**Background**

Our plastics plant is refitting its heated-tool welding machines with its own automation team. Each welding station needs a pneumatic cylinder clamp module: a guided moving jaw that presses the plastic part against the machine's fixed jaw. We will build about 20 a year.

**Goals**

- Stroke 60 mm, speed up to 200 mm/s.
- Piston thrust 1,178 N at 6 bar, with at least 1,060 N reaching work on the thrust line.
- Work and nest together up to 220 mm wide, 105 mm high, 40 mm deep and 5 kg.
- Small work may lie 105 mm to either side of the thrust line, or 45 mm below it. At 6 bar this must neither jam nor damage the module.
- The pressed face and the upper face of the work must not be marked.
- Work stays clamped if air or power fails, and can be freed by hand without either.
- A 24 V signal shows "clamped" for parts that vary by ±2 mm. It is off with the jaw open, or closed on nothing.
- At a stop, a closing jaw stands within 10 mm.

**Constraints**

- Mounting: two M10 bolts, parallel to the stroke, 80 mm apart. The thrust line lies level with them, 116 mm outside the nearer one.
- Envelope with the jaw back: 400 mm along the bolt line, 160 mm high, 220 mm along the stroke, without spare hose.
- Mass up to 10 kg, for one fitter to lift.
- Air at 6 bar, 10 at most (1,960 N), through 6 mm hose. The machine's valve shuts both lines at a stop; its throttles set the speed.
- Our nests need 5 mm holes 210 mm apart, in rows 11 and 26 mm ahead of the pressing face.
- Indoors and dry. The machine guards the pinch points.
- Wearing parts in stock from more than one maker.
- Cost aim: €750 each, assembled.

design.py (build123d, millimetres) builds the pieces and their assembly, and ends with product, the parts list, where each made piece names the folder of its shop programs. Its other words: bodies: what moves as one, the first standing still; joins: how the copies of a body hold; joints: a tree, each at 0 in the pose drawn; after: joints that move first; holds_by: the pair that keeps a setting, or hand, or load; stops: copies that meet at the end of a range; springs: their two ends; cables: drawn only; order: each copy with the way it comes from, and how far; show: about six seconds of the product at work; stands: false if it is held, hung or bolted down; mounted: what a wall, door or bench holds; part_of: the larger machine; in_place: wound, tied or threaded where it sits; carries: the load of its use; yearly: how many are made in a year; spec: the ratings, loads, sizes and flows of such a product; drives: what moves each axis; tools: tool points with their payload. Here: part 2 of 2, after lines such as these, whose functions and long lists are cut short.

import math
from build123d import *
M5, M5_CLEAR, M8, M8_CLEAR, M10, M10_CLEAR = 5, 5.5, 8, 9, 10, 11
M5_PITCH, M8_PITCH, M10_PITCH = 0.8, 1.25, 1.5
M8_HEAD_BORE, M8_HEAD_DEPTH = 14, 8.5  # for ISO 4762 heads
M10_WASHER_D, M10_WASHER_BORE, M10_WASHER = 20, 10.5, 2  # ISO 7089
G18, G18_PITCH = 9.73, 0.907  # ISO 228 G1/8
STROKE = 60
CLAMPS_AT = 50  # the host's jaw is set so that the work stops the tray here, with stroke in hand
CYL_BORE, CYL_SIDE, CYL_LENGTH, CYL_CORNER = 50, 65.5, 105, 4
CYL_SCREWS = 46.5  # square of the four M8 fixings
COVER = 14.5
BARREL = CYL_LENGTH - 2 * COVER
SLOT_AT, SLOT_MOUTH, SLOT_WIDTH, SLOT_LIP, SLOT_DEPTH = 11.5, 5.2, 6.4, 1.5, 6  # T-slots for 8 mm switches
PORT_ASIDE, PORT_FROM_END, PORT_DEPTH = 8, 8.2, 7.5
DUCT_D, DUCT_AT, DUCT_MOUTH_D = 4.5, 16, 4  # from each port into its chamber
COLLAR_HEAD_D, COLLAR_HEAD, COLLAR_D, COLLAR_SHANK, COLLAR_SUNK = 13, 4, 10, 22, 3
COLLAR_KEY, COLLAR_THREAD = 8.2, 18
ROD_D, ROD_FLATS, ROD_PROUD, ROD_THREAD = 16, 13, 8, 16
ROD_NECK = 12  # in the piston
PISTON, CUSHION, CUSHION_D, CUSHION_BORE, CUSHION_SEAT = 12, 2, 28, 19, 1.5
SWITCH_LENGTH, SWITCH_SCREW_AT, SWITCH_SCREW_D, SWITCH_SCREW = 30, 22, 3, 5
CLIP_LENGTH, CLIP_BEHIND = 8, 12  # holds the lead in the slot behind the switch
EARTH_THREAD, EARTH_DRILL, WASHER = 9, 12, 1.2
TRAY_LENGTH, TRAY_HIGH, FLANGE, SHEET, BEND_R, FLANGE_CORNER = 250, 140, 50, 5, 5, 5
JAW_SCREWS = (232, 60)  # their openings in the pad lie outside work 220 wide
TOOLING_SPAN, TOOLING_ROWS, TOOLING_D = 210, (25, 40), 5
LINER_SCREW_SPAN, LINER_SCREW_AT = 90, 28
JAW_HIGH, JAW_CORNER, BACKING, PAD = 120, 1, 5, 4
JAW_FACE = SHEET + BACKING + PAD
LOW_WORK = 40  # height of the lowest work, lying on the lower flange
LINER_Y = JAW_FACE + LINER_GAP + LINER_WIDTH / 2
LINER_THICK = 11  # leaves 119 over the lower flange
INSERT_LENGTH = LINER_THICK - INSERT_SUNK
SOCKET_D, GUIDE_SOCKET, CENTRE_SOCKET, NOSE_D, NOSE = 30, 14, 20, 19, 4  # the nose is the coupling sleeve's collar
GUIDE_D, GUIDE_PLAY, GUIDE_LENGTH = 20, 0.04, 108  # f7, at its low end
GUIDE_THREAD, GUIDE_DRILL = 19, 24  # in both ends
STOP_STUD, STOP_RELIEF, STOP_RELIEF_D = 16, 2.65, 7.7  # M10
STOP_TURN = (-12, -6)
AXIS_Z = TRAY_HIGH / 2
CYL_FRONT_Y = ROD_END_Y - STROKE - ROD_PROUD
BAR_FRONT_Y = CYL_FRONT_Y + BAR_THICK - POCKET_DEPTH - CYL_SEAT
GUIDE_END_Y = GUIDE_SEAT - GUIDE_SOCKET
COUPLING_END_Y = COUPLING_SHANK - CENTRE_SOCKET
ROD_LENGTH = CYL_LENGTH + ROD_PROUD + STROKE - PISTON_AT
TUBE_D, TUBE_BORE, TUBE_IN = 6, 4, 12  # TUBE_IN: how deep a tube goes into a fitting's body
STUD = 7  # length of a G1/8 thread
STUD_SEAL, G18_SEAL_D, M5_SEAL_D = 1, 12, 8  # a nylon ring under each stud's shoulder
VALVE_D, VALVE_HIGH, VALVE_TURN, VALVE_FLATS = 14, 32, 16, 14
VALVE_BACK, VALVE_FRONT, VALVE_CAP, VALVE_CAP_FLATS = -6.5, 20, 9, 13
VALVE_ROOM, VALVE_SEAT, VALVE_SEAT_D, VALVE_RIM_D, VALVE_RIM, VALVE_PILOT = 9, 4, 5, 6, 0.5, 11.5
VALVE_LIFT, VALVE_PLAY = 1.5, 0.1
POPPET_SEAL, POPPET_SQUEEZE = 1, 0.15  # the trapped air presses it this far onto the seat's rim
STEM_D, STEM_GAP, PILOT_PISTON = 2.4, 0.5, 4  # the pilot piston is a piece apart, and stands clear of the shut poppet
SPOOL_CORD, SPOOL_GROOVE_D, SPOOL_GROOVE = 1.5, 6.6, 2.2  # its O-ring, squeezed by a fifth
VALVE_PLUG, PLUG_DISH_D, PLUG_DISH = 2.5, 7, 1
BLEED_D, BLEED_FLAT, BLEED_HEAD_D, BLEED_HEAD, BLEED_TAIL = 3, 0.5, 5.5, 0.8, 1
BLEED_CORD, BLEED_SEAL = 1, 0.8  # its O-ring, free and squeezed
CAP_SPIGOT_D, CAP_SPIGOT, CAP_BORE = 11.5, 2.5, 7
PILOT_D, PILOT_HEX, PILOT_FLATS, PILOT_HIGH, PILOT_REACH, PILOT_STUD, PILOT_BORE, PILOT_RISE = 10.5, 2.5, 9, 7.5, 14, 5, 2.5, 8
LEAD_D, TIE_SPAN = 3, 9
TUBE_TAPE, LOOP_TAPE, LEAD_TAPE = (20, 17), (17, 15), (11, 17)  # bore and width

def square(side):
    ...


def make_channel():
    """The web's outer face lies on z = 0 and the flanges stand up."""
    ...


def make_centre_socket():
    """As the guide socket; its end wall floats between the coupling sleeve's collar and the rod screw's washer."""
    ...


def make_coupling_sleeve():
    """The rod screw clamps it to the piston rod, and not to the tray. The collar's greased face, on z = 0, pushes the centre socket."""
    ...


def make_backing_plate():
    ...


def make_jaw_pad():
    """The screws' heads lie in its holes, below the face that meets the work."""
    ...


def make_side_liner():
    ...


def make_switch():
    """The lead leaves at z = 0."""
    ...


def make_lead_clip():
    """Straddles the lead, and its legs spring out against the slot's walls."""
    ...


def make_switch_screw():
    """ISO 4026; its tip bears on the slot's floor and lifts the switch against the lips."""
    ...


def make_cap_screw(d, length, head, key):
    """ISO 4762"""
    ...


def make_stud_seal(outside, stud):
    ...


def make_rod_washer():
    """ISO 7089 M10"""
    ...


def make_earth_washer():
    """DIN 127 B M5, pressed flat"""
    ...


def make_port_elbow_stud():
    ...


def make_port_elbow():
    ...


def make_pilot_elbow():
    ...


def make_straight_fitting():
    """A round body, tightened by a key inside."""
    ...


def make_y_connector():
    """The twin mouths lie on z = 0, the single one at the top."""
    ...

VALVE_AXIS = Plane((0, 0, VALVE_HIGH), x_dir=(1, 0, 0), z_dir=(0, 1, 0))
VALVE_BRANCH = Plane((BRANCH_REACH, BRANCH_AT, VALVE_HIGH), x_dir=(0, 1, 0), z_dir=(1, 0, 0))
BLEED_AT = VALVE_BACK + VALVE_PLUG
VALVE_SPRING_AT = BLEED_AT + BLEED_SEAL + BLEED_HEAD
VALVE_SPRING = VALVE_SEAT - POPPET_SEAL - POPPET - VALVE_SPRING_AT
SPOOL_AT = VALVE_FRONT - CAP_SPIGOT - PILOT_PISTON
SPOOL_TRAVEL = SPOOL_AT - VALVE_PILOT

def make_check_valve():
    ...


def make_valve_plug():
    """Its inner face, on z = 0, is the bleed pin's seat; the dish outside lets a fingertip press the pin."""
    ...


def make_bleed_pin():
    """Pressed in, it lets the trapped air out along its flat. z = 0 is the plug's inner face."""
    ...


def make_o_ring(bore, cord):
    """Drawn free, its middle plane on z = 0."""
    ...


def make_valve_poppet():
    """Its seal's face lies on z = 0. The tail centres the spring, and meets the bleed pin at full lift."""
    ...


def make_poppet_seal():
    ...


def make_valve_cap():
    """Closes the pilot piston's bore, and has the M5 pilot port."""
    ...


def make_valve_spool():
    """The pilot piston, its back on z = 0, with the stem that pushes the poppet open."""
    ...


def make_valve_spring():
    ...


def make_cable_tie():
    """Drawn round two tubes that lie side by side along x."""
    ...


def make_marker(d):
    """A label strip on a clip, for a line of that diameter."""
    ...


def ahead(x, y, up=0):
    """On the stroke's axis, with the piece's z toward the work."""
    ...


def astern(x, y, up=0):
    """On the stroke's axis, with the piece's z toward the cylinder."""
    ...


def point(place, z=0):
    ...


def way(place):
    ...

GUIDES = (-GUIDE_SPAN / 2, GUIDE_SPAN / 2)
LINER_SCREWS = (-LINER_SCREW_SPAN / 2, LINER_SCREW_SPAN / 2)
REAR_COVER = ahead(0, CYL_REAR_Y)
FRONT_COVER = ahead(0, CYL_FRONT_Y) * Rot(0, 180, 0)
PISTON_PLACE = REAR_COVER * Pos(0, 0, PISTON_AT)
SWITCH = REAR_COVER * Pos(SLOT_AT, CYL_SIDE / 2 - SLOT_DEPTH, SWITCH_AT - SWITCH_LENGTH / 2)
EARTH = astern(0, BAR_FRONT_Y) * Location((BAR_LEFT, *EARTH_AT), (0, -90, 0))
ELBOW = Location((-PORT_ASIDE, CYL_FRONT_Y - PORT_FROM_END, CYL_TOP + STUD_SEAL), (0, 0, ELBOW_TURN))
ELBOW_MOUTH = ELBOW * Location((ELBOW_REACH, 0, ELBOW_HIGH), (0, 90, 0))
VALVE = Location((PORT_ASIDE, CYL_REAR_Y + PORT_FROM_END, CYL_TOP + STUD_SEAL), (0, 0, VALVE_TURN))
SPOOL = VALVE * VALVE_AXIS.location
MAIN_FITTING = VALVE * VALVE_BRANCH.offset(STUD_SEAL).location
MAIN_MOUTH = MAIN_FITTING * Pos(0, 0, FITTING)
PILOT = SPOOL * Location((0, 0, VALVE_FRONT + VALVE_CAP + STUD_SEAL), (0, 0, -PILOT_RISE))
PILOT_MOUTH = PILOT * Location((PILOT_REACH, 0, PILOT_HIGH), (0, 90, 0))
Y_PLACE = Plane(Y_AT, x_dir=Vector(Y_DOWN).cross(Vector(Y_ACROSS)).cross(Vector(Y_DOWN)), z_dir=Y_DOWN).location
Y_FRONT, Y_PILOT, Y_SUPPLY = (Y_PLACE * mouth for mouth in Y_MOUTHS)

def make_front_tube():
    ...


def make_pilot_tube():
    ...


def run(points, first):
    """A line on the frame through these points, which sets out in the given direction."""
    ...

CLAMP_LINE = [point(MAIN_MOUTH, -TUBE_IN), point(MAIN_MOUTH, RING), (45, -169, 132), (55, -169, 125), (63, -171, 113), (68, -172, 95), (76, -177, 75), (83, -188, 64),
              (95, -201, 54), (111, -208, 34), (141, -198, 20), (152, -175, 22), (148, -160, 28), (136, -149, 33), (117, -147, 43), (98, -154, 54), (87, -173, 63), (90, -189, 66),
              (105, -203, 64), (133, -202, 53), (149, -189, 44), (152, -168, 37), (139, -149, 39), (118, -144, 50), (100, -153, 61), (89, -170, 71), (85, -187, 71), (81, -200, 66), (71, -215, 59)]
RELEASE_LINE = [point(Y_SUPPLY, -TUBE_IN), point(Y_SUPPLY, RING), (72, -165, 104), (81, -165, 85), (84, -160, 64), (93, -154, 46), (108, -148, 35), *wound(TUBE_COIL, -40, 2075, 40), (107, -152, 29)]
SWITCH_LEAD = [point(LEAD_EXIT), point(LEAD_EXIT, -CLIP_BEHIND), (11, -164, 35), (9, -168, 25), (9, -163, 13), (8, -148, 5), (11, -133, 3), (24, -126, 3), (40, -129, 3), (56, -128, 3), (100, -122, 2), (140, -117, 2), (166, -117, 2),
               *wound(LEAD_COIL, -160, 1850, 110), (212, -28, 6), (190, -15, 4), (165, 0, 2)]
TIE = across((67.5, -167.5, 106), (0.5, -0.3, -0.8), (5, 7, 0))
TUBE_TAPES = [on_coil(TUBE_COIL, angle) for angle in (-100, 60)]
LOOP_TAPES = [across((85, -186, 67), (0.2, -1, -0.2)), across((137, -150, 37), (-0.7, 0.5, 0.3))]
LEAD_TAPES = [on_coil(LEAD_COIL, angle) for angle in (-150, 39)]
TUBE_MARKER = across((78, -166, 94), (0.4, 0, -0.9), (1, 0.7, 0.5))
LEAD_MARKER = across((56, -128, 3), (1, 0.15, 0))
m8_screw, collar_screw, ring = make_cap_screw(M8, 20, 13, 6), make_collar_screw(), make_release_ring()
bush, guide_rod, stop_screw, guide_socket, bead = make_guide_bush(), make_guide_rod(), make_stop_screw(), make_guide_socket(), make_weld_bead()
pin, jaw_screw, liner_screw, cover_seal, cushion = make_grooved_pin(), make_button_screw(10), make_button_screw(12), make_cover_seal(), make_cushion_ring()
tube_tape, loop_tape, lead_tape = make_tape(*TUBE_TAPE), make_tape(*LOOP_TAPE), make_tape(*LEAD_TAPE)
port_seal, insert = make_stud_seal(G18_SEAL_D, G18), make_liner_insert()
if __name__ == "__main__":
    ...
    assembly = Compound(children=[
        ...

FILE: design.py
        *[PISTON_PLACE * Pos(0, 0, z) * cushion for z in (-CUSHION, PISTON - CUSHION_SEAT)],  # Cushion ring
        *[ahead(x, BAR_FRONT_Y - M8_HEAD_DEPTH, up) * m8_screw for x, up in square(CYL_SCREWS)],  # Cylinder screw
        SWITCH * make_switch(),  # Cylinder switch-1
        SWITCH * Location((0, SWITCH_SCREW, SWITCH_SCREW_AT), (-90, 0, 0)) * make_switch_screw(),  # Switch screw-1
        SWITCH * Pos(0, 0, -CLIP_BEHIND) * make_lead_clip(),  # Lead clip-1
        EARTH * make_earth_washer(),  # Earth washer-1
        EARTH * Pos(0, 0, WASHER) * make_cap_screw(M5, 8, 8.5, 4),  # Earth screw-1
        ahead(0, 0) * make_channel(),  # Channel-1
        astern(0, 0) * make_centre_socket(),  # Centre socket-1
        *[astern(x, 0) * guide_socket for x in GUIDES],  # Guide socket
        *[astern(x, 0) * bead for x in (*GUIDES, 0)],  # Weld bead
        *[astern(x, GUIDE_END_Y) * guide_rod for x in GUIDES],  # Guide rod
        *[astern(x, GUIDE_END_Y - GUIDE_LENGTH) * Rot(0, 0, turn) * stop_screw for x, turn in zip(GUIDES, STOP_TURN)],  # Stop screw
        *[ahead(x, SHEET - M8_HEAD_DEPTH) * m8_screw for x in GUIDES],  # Guide screw
        astern(0, -CENTRE_SOCKET) * make_coupling_sleeve(),  # Coupling sleeve-1
        ahead(0, COUPLING_END_Y) * make_rod_washer(),  # Rod washer-1
        ahead(0, COUPLING_END_Y + M10_WASHER) * make_cap_screw(M10, 30, 16, 8),  # Rod screw-1
        ahead(0, SHEET) * make_backing_plate(),  # Backing plate-1
        ahead(0, SHEET + BACKING) * make_jaw_pad(),  # Jaw pad-1
        *[ahead(0, SHEET + BACKING) * at * jaw_screw for at in GridLocations(*JAW_SCREWS, 2, 2)],  # Jaw screw
        Pos(0, LINER_Y, TRAY_HIGH - SHEET - LINER_THICK) * make_side_liner(),  # Side liner-1
        *[Pos(x, LINER_SCREW_AT, TRAY_HIGH - SHEET - INSERT_LENGTH) * insert for x in LINER_SCREWS],  # Liner insert
        *[Pos(x, LINER_SCREW_AT, TRAY_HIGH) * liner_screw for x in LINER_SCREWS],  # Liner screw
        VALVE * make_check_valve(),  # Check valve-1
        SPOOL * Pos(0, 0, BLEED_AT) * make_valve_plug(),  # Valve plug-1
        SPOOL * Pos(0, 0, BLEED_AT) * make_bleed_pin(),  # Bleed pin-1
        SPOOL * Pos(0, 0, BLEED_AT + BLEED_SEAL / 2) * make_o_ring(BLEED_D, BLEED_CORD),  # Bleed seal-1
        SPOOL * Pos(0, 0, VALVE_SPRING_AT) * make_valve_spring(),  # Valve spring-1
        SPOOL * Pos(0, 0, VALVE_SEAT) * make_valve_poppet(),  # Valve poppet-1
        SPOOL * Pos(0, 0, VALVE_SEAT - POPPET_SEAL) * make_poppet_seal(),  # Poppet seal-1
        SPOOL * Pos(0, 0, SPOOL_AT) * make_valve_spool(),  # Valve spool-1
        SPOOL * Pos(0, 0, SPOOL_AT + PILOT_PISTON / 2) * make_o_ring(SPOOL_GROOVE_D, SPOOL_CORD),  # Spool seal-1
        SPOOL * Pos(0, 0, VALVE_FRONT) * make_valve_cap(),  # Valve cap-1
        *[stud * Pos(0, 0, -STUD_SEAL) * port_seal for stud in (ELBOW, VALVE, MAIN_FITTING)],  # Port seal
        PILOT * Pos(0, 0, -STUD_SEAL) * make_stud_seal(M5_SEAL_D, M5),  # Pilot seal-1
        MAIN_FITTING * make_straight_fitting(),  # Straight fitting-1
        MAIN_MOUTH * ring,  # Straight fitting ring-1
        PILOT * make_pilot_elbow(),  # Pilot elbow-1
        PILOT_MOUTH * ring,  # Pilot elbow ring-1
        ELBOW * make_port_elbow_stud(),  # Port elbow stud-1
        ELBOW * make_port_elbow(),  # Port elbow-1
        ELBOW_MOUTH * ring,  # Port elbow ring-1
        Y_PLACE * make_y_connector(),  # Y connector-1
        *[mouth * ring for mouth in (Y_FRONT, Y_PILOT, Y_SUPPLY)],  # Y connector ring
        ELBOW_MOUTH * make_front_tube(),  # Front tube-1
        PILOT_MOUTH * make_pilot_tube(),  # Pilot tube-1
        TIE * make_cable_tie(),  # Cable tie-1
        TUBE_MARKER * make_marker(TUBE_D),  # Tube marker-1
        LEAD_MARKER * make_marker(LEAD_D),  # Lead marker-1
        *[place * Pos(0, 0, -TUBE_TAPE[1] / 2) * tube_tape for place in TUBE_TAPES],  # Coil tape
        *[place * Pos(0, 0, -LOOP_TAPE[1] / 2) * loop_tape for place in LOOP_TAPES],  # Loop tape
        *[place * Pos(0, 0, -LEAD_TAPE[1] / 2) * lead_tape for place in LEAD_TAPES],  # Lead tape
    ])


def copies(name, count):
    return [f"{name}-{n + 1}" for n in range(count)]


def thread(d, pitch, start, end, male=False):
    return {"male": male, "d": d, "pitch": pitch, "from": list(start), "to": list(end)}


def bought(name, material, finish, grams, **more):
    return {"bought": name, "material": material, "finish": finish, "grams": grams, **more}


def made(folder, material, finish, **more):
    return {"folder": folder, "material": material, "finish": finish, **more}


CYLINDER = "compact air cylinder 50 x 60, ISO 21287, inside thread M10, 10 bar (Festo ADN-50-60-I-P-A)"
CHECK_VALVE = "pilot-operated check valve G1/8 with manual bleed, pilot port M5, opens under 0.2 bar, 10 bar"
STRAIGHT = "round-bodied brass tube connector, push-in, G1/8 to 6 mm, 10 bar"
PILOT_ELBOW = "compact brass swivel elbow, push-in, M5 to 6 mm, 10 bar"
PORT_ELBOW = "compact plastic swivel elbow, push-in, G1/8 to 6 mm, 10 bar"
Y_CONNECTOR = "push-in Y connector, 6 mm tube, 10 bar"
TUBE = "polyurethane air tube 6 x 4, 10 bar"
M8_CAP_SCREW = "ISO4762 M8x20 12.9"
PVC_TAPE = "PVC insulating tape, wound"
ORANGE, GREY, TAPE_GREEN = "#f0501e plastic", "#66768a plastic", "#b4cd28 plastic"
PORT = [thread(G18, G18_PITCH, (PORT_ASIDE, -CYL_SIDE / 2, PORT_FROM_END), (PORT_ASIDE, PORT_DEPTH - CYL_SIDE / 2, PORT_FROM_END))]
G18_STUD = thread(G18, G18_PITCH, (0, 0, 0), (0, 0, -STUD), True)

PISTON_GROUP = ["Piston rod-1", "Piston-1", "Piston magnet-1", "Piston seal-1", "Guide band-1", *copies("Cushion ring", 2)]
CYLINDER_CASE = ["Cylinder barrel-1", "Cylinder rear cover-1", "Cylinder front cover-1", *copies("Collar screw", 8), *copies("Cover seal", 2), "Rod seal-1", "Rod bush-1"]
SOCKETS = [*copies("Guide socket", 2), "Centre socket-1"]
POPPET_GROUP, SPOOL_GROUP, BLEED_GROUP = ["Valve poppet-1", "Poppet seal-1"], ["Valve spool-1", "Spool seal-1"], ["Bleed pin-1", "Bleed seal-1"]
OUT, BACK, UP, DOWN = [0, 1, 0], [0, -1, 0], [0, 0, 1], [0, 0, -1]

product = {
    "name": "Pneumatic clamp module",
    "yearly": 20,
    "part_of": "heated-tool welding machine",
    "stands": False,
    "mounted": ["Bar-1"],
    "pieces": {
        "Bar": made("bar", "structural steel S355", "zinc steel"),
        "Number plate": made("number_plate", "aluminium 5052-H32", "aluminium"),
        "Channel": made("channel", "mild steel S235", "zinc steel"),
        "Guide socket": made("guide_socket", "mild steel S235", "zinc steel"),
        "Centre socket": made("centre_socket", "mild steel S235", "zinc steel"),
        "Coupling sleeve": made("coupling_sleeve", "steel C45", "zinc steel"),
        "Guide rod": made("guide_rod", "hardened shaft steel", "polished steel",
                          threads=[thread(M8, M8_PITCH, (0, 0, 0), (0, 0, GUIDE_THREAD)), thread(M10, M10_PITCH, (0, 0, GUIDE_LENGTH), (0, 0, GUIDE_LENGTH - GUIDE_THREAD))]),
        "Stop screw": made("stop_screw", "alloy steel 42CrMo4", "zinc steel", threads=[thread(M10, M10_PITCH, (0, 0, -STOP_RELIEF), (0, 0, -STOP_STUD), True)]),
        "Backing plate": made("backing_plate", "aluminium 5052-H32", "aluminium"),
        "Jaw pad": made("jaw_pad", "rubber NBR", "black rubber"),
        "Side liner": made("side_liner", "acetal (POM)", "white plastic"),
        # The filler rod is what is bought; each bead is melted from it in place
        "Weld bead": bought("TIG filler rod W3Si1, laid as a 3.5 mm fillet", "mild steel", "zinc steel", 6),
        "Guide bush": bought("wrapped composite bush 20 x 23 x 30, ISO 3547", "mild steel strip with sintered bronze and PTFE lining", "tin-plated steel", 23),
        "Grooved pin": bought("grooved pin 2.5 x 6, round head, steel, ISO 8746", "mild steel", "zinc steel", 0.3),
        "Earth screw": {"bought": "ISO4762 M5x8", "finish": "zinc steel"},
        "Earth washer": bought("spring lock washer M5, DIN 127 B, 5.1 x 9.2 x 1.2", "spring steel", "zinc steel", 0.4),
        "Switch screw": {"bought": "ISO4026 M3x5"},
        # These five kinds and the stop screws are set with medium threadlocker: M5 at 3 N m, cylinder and rod screws at 15, stop screws at 20, guide screws at 35.
        "Cylinder screw": {"bought": M8_CAP_SCREW},
        "Guide screw": {"bought": M8_CAP_SCREW},  # its preload holds the rod square on the seat's floor when the work lies off the piston's axis
        "Rod screw": {"bought": "ISO4762 M10x30"},
        "Jaw screw": {"bought": "ISO7380 M5x10", "finish": "blackened steel"},
        "Liner screw": {"bought": "ISO7380 M5x12", "finish": "zinc steel"},
        "Liner insert": bought("headed brass heat-set insert M5 x 10, knurl 8.4 for a hole of 8, head 11", "brass", "brass", 3.2,
                               threads=[thread(M5, M5_PITCH, (0, 0, INSERT_LENGTH), (0, 0, 0))]),
        "Rod washer": {"bought": "ISO7089 M10"},
        "Cylinder barrel": bought(CYLINDER, "aluminium", "aluminium", 268,
                                  threads=[thread(COLLAR_D, 1, (*at, z), (*at, z + COVER)) for at in square(CYL_SCREWS) for z in (0, BARREL - COVER)]),
        "Cylinder rear cover": bought(CYLINDER, "aluminium", "aluminium", 120, threads=PORT),
        "Cylinder front cover": bought(CYLINDER, "aluminium", "aluminium", 114, threads=PORT),
        "Collar screw": bought(CYLINDER, "steel", "zinc steel", 8.7,
                               threads=[thread(M8, M8_PITCH, (0, 0, COLLAR_HEAD / 2), (0, 0, COLLAR_THREAD)), thread(COLLAR_D, 1, (0, 0, COLLAR_THREAD - 6), (0, 0, COLLAR_HEAD + COLLAR_SHANK), True)]),
        "Cover seal": bought(CYLINDER, "rubber NBR", "black rubber", 0.4),
        "Rod seal": bought(CYLINDER, "TPU", "#2d6eb4 plastic", 0.8),
        "Rod bush": bought(CYLINDER, "sintered bronze", "bronze", 3),
        "Piston rod": bought(CYLINDER, "stainless steel", "stainless steel", 139,
                             threads=[thread(M10, M10_PITCH, (0, 0, ROD_LENGTH), (0, 0, ROD_LENGTH - ROD_THREAD)), thread(ROD_NECK, 1.25, (0, 0, PISTON), (0, 0, 0), True)]),
        "Piston": bought(CYLINDER, "aluminium", "aluminium", 66, threads=[thread(ROD_NECK, 1.25, (0, 0, PISTON), (0, 0, 0))]),
        "Piston magnet": bought(CYLINDER, "bonded ferrite magnet", "dark grey plastic", 8),
        "Piston seal": bought(CYLINDER, "TPU", "#2d6eb4 plastic", 2),
        "Guide band": bought(CYLINDER, "acetal (POM)", "white plastic", 1),
        "Cushion ring": bought(CYLINDER, "TPU", "#d9b44a plastic", 1),
        "Cylinder switch": bought("magnetic proximity switch for T-slot 8, PNP, 24 V 100 mA, with lead", "PA6", "black plastic", 3,
                                  threads=[thread(SWITCH_SCREW_D, 0.5, (0, 0, SWITCH_SCREW_AT), (0, SLOT_DEPTH, SWITCH_SCREW_AT))]),
        "Lead clip": bought("cable clip for T-slot 8, for a 3 mm lead", "pom", "black plastic", 0.2),
        "Check valve": bought(CHECK_VALVE, "brass", "nickel", 55,
                              threads=[G18_STUD, thread(G18, G18_PITCH, VALVE_BRANCH.origin, VALVE_BRANCH.offset(-STUD).origin),
                                       thread(CAP_SPIGOT_D, 0.5, VALVE_AXIS.offset(VALVE_FRONT).origin, VALVE_AXIS.offset(VALVE_FRONT - CAP_SPIGOT).origin)]),
        "Valve plug": bought(CHECK_VALVE, "steel", "blackened steel", 1),
        "Valve spring": bought(CHECK_VALVE, "stainless steel", "stainless steel", 0.1, flexible=True),
        "Valve poppet": bought(CHECK_VALVE, "brass", "brass", 0.8),
        "Poppet seal": bought(CHECK_VALVE, "rubber NBR", "black rubber", 0.04),
        "Valve spool": bought(CHECK_VALVE, "brass", "brass", 1.8),
        "Spool seal": bought(CHECK_VALVE, "rubber NBR", "black rubber", 0.05),
        "Bleed pin": bought(CHECK_VALVE, "brass", "nickel", 0.4),
        "Bleed seal": bought(CHECK_VALVE, "rubber NBR", "black rubber", 0.01),
        "Valve cap": bought(CHECK_VALVE, "brass", "nickel", 10, threads=[thread(M5, M5_PITCH, (0, 0, VALVE_CAP), (0, 0, VALVE_CAP - PILOT_STUD)), thread(CAP_SPIGOT_D, 0.5, (0, 0, 0), (0, 0, -CAP_SPIGOT), True)]),
        "Port seal": bought("nylon sealing ring for G1/8", "PA6", "natural white nylon", 0.05),
        "Pilot seal": bought("nylon sealing ring for M5", "PA6", "natural white nylon", 0.03),
        "Straight fitting": bought(STRAIGHT, "brass", "nickel", 9, threads=[G18_STUD]),
        "Straight fitting ring": bought(STRAIGHT, "pom", ORANGE, 0.3),
        "Pilot elbow": bought(PILOT_ELBOW, "brass", "nickel", 11, threads=[thread(M5, M5_PITCH, (0, 0, 0), (0, 0, -PILOT_STUD), True)]),
        "Pilot elbow ring": bought(PILOT_ELBOW, "pom", ORANGE, 0.3),
        "Port elbow stud": bought(PORT_ELBOW, "brass", "nickel", 5.5, threads=[G18_STUD]),
        "Port elbow": bought(PORT_ELBOW, "pbt", GREY, 3),
        "Port elbow ring": bought(PORT_ELBOW, "pom", ORANGE, 0.3),
        "Y connector": bought(Y_CONNECTOR, "pbt", GREY, 4),
        "Y connector ring": bought(Y_CONNECTOR, "pom", ORANGE, 0.3),
        "Front tube": bought(TUBE, "TPU", "black rubber", 1.3, tube=TUBE_D, flexible=True),
        "Pilot tube": bought(TUBE, "TPU", "black rubber", 1.1, tube=TUBE_D, flexible=True),
        "Cable tie": bought("cable tie 2.5 x 100, nylon, 80 N", "pa66", "black plastic", 0.3, flexible=True),
        "Tube marker": bought("clip-on marker tag for 6 mm tube", "PVC", "#f0d778 plastic", 0.4),
        "Lead marker": bought("clip-on marker tag for 3 mm cable", "PVC", "#f0d778 plastic", 0.4),
        "Coil tape": bought(PVC_TAPE, "PVC", TAPE_GREEN, 0.6, flexible=True),
        "Loop tape": bought(PVC_TAPE, "PVC", TAPE_GREEN, 0.5, flexible=True),
        "Lead tape": bought(PVC_TAPE, "PVC", TAPE_GREEN, 0.3, flexible=True),
    },
    "bodies": {
        "frame": ["Bar-1"],
        "tray": ["Channel-1", *SOCKETS, *copies("Weld bead", 3), *copies("Guide rod", 2), *copies("Stop screw", 2), *copies("Guide screw", 2), "Coupling sleeve-1", "Rod washer-1", "Rod screw-1",
                 "Backing plate-1", "Jaw pad-1", *copies("Jaw screw", 4), "Side liner-1", *copies("Liner insert", 2), *copies("Liner screw", 2), *PISTON_GROUP],
        "poppet": POPPET_GROUP,
        "spool": SPOOL_GROUP,
        "bleed pin": BLEED_GROUP,
    },
    "joins": [
        *[[socket, "Channel-1", "weld"] for socket in SOCKETS],  # TIG fillets, all round
        *[[bead, socket, "weld"] for bead, socket in zip(copies("Weld bead", 3), SOCKETS)],
        *[[piece, "Bar-1", "press"] for piece in copies("Guide bush", 2) + copies("Grooved pin", 2)],
        ["Jaw pad-1", "Backing plate-1", "glue"],
        *[[insert, "Side liner-1", "press"] for insert in copies("Liner insert", 2)],  # pressed in hot, so that the acetal flows into the knurl
        ["Lead clip-1", "Cylinder barrel-1", "clamp"],
        *[[ring, "Piston-1", "press"] for ring in copies("Cushion ring", 2)],
        ["Rod bush-1", "Cylinder front cover-1", "press"],
        ["Valve plug-1", "Check valve-1", "press"],  # the valve's maker sets plug and cap with sealant
        # Each tube is pushed in by hand; a grab ring holds it and an O-ring seals it
        ["Front tube-1", "Port elbow-1", "press"], ["Front tube-1", "Y connector-1", "press"],
        ["Pilot tube-1", "Pilot elbow-1", "press"], ["Pilot tube-1", "Y connector-1", "press"],
    ],
    "joints": [
        {"name": "stroke", "type": "slide", "on": "frame", "moves": "tray", "at": [0, CYL_FRONT_Y, AXIS_Z], "axis": OUT, "range": [-STROKE, 0]},
        {"name": "check", "type": "slide", "on": "frame", "moves": "poppet", "at": point(SPOOL, VALVE_SEAT), "axis": -way(SPOOL), "range": [0, VALVE_LIFT], "holds_by": "load"},
        {"name": "pilot", "type": "slide", "on": "frame", "moves": "spool", "at": point(SPOOL, SPOOL_AT), "axis": -way(SPOOL), "range": [0, SPOOL_TRAVEL], "after": {"check": VALVE_LIFT}, "holds_by": "load"},
        {"name": "bleed", "type": "slide", "on": "frame", "moves": "bleed pin", "at": point(SPOOL, BLEED_AT), "axis": way(SPOOL), "range": [0, VALVE_LIFT], "holds_by": "hand"},
    ],
    "stops": [
        {"joint": "stroke", "at": 0, "between": ["Cushion ring-2", "Cylinder front cover-1"]},
        {"joint": "stroke", "at": -STROKE, "between": ["Cushion ring-1", "Cylinder rear cover-1"]},
        {"joint": "check", "at": 0, "between": ["Poppet seal-1", "Check valve-1"]},
        {"joint": "check", "at": VALVE_LIFT, "between": ["Valve poppet-1", "Bleed pin-1"]},
        {"joint": "pilot", "at": 0, "between": ["Valve spool-1", "Valve cap-1"]},
        {"joint": "pilot", "at": SPOOL_TRAVEL, "between": ["Valve spool-1", "Check valve-1"]},
        {"joint": "bleed", "at": 0, "between": ["Bleed seal-1", "Valve plug-1"]},
        {"joint": "bleed", "at": VALVE_LIFT, "between": ["Bleed pin-1", "Valve poppet-1"]},
    ],
    "springs": [{"copy": "Valve spring-1", "from": ["bleed pin", point(SPOOL, VALVE_SPRING_AT)], "to": ["poppet", point(SPOOL, VALVE_SPRING_AT + VALVE_SPRING)]}],
    # 50 mm piston: 1178 N at 6 bar, 1960 N at 10 bar; the host's throttles set the speed.
    "drives": [{"joint": "stroke", "by": ["Cylinder barrel-1", "Piston rod-1"], "rated": 1178, "peak": 1960, "speed": 200}],
    "tools": [{"on": "Jaw pad-1", "at": [0, JAW_FACE, AXIS_Z], "payload_kg": 5}],
    # Air: 6 bar (10 at most) from the host's 5/3 valve with a closed middle, and an exhaust throttle in each line. The clamp line feeds the
    #   rear chamber through the check valve; the release line feeds the Y, and from there the front chamber and the check valve's pilot.
    # 24 V DC, 100 mA, from the host's controller: the switch's three-core lead carries plus, minus and the "clamped" signal to a PNP input.
    #   It is on within 3 of CLAMPS_AT, and off with the jaw open or run out empty; the host takes it once it has stood for 0.5 s, as an empty jaw only passes it.
    # The stop button is the host's: it drops both coils, so that the valve shuts both lines, and dumps only the supply ahead of the valve.
    #   The air that the throttle has held in the front chamber then balances the piston, and a closing tray stands within 8 at full speed.
    #   Clamped work stays clamped; the check valve's bleed pin frees it, or empties the cylinder for service, without air or power.
    # The guard is the host's too: drawn in, the web comes within 17 of the bar and the guide sockets within 3.
    "cables": [
        {"d": TUBE_D, "finish": "black rubber", "through": run(CLAMP_LINE, way(MAIN_MOUTH))},
        {"d": TUBE_D, "finish": "black rubber", "through": run(RELEASE_LINE, way(Y_SUPPLY))},
        {"d": LEAD_D, "finish": "#b9c0cd plastic", "through": run(SWITCH_LEAD, BACK)},
    ],
    "order": [
        {"put": ["Bar-1"]},
        {"put": copies("Guide bush", 2), "from": OUT, "travel": 35},
        {"put": ["Number plate-1"], "from": UP, "travel": 10},
        {"put": copies("Grooved pin", 2), "from": UP, "travel": 10},
        {"put": ["Earth washer-1"], "from": [-1, 0, 0], "travel": 10},
        {"put": ["Earth screw-1"], "from": [-1, 0, 0], "travel": 15},
        {"group": "cylinder", "steps": [  # the elbow goes in first: beside the bar no spanner gets round its hexagon
            {"put": CYLINDER_CASE + PISTON_GROUP},
            {"put": ["Port seal-1"], "from": UP, "travel": 10},
            {"put": ["Port elbow stud-1", "Port elbow-1", "Port elbow ring-1"], "from": UP, "travel": 15},
        ]},
        {"put": ["@cylinder"], "from": BACK, "travel": 90},
        {"put": copies("Cylinder screw", 4), "from": OUT, "travel": 35},
        {"group": "slide", "steps": [
            {"put": ["Channel-1"]},
            {"put": SOCKETS, "from": BACK, "travel": 10},
            {"put": copies("Weld bead", 3), "from": BACK, "travel": 25},  # laid with the torch
            {"put": copies("Guide rod", 2), "from": BACK, "travel": 10},
            {"put": copies("Guide screw", 2), "from": OUT, "travel": 45},  # finger tight for now
            {"put": ["Coupling sleeve-1"], "from": BACK, "travel": 15},
        ]},
        {"put": ["@slide"], "from": OUT, "travel": 50},  # pushed home, so that the bushes line the rods up; the guide screws are then tightened against the rods' flats
        {"group": "rod fixing", "steps": [{"put": ["Rod screw-1"]}, {"put": ["Rod washer-1"], "from": BACK, "travel": 35}]},
        {"put": ["@rod fixing"], "from": OUT, "travel": 45},  # run out, with a spanner on the piston rod's flats; the coupling stays free
        {"put": copies("Stop screw", 2), "from": BACK, "travel": 20},  # drawn in, with a spanner on the guide rod's flats
        {"group": "jaw", "steps": [{"put": ["Backing plate-1"]}, {"put": ["Jaw pad-1"], "from": OUT, "travel": 10}]},
        {"put": ["@jaw"], "from": OUT, "travel": 50},
        {"put": copies("Jaw screw", 4), "from": OUT, "travel": 50},
        {"group": "liner", "steps": [{"put": ["Side liner-1"]}, {"put": copies("Liner insert", 2), "from": DOWN, "travel": 15}]},
        {"put": ["@liner"], "from": OUT, "travel": 50},
        {"put": copies("Liner screw", 2), "from": UP, "travel": 20},
        {"put": ["Cylinder switch-1"], "from": BACK, "travel": 100},
        {"put": ["Switch screw-1"], "from": DOWN, "travel": 10},
        {"put": ["Lead clip-1"], "from": BACK, "travel": 60},
        {"put": ["Port seal-2"], "from": UP, "travel": 10},
        {"put": ["Check valve-1", "Valve plug-1", "Valve spring-1", "Valve cap-1", *POPPET_GROUP, *SPOOL_GROUP, *BLEED_GROUP], "from": UP, "travel": 15},
        {"put": ["Port seal-3"], "from": way(MAIN_FITTING), "travel": 10},
        {"put": ["Straight fitting-1", "Straight fitting ring-1"], "from": way(MAIN_FITTING), "travel": 15},
        {"put": ["Pilot seal-1"], "from": way(PILOT), "travel": 5},
        {"put": ["Pilot elbow-1", "Pilot elbow ring-1"], "from": way(PILOT), "travel": 10},
        {"put": ["Front tube-1"], "from": way(ELBOW_MOUTH), "travel": 20},
        {"put": ["Y connector-1", *copies("Y connector ring", 3)], "from": way(Y_PLACE), "travel": 20},
        {"put": ["Pilot tube-1"], "in_place": "threaded"},  # bent by hand and pushed into both sockets
        {"put": ["Cable tie-1"], "in_place": "tied"},
        {"put": ["Tube marker-1", "Lead marker-1"], "from": UP, "travel": 8},  # their clips spring open over the line
        {"put": copies("Coil tape", 2) + copies("Loop tape", 2) + copies("Lead tape", 2), "in_place": "wound"},
    ],
    "show": [
        {"move": {"check": VALVE_LIFT, "pilot": SPOOL_TRAVEL}, "seconds": 0.2},
        {"move": {"stroke": -STROKE}, "seconds": 1.1},
        {"move": {"stroke": CLAMPS_AT - STROKE, "pilot": 0}, "seconds": 1.1},
        {"move": {"check": 0}, "seconds": 0.8},
        {"move": {"check": VALVE_LIFT, "pilot": SPOOL_TRAVEL}, "seconds": 0.2},
        {"move": {"stroke": -STROKE}, "seconds": 1.1},
        {"move": {"stroke": 0, "pilot": 0}, "seconds": 1.3},
        {"move": {"check": 0}, "seconds": 0.2},
    ],
    # The full force is for work that lies across the piston's axis. Off it by e, the work gets 1 / (1 + 2 x 0.1 x e / 30) of it through the
    # oiled bushes: 88% at 20, 77% at 45, 59% at 105. The piston pushes on the guides' middle, so the tray doesn't lock.
    "carries": [{"on": ["Jaw pad-1"], "newtons": 1178, "way": BACK}, {"on": ["Channel-1"], "newtons": 50}],
    "spec": {
        "grams": 8390,
        "size": [355, 195 + STROKE, 143],
        "volts": 24,
        "mates": [["Bar-1", "holes 80"]],
        "work": [{"drive": "stroke", "by": "fluid", "out": "stroke", "travel": STROKE, "newtons": 1060, "rated": 1178}],
        "loads": [{"on": "Jaw pad-1", "newtons": 1960, "way": BACK, "at": [0, JAW_FACE, AXIS_Z]},
                  {"on": "Jaw pad-1", "newtons": 1178, "way": BACK, "at": [0, JAW_FACE, SHEET + LOW_WORK / 2]},
                  {"on": "Jaw pad-1", "newtons": 1178, "way": BACK, "at": [TOOLING_SPAN / 2, JAW_FACE, AXIS_Z]}],
        "flows": [
            {"of": "air", "bar": 6, "in": point(MAIN_MOUTH, -TUBE_IN - 2), "out": point(REAR_COVER, COVER + STROKE / 2), "open": {"check": VALVE_LIFT}, "shut": {"check": 0}, "bore": 2},
            {"of": "air", "bar": 6, "in": point(Y_SUPPLY, -TUBE_IN - 1), "out": (FRONT_COVER * Pos(PORT_ASIDE, -DUCT_AT, COVER - 1)).position, "bore": 3},
            {"of": "air", "bar": 6, "in": point(Y_SUPPLY, -TUBE_IN - 1), "out": point(SPOOL, VALVE_FRONT + 2), "bore": 2},
            {"of": "air", "bar": 6, "in": point(VALVE, VALVE_HIGH / 2), "out": point(SPOOL, VALVE_BACK + PLUG_DISH / 2), "open": {"bleed": PLUG_DISH}, "shut": {"bleed": 0}, "bore": 0.5},
        ],
    },
}
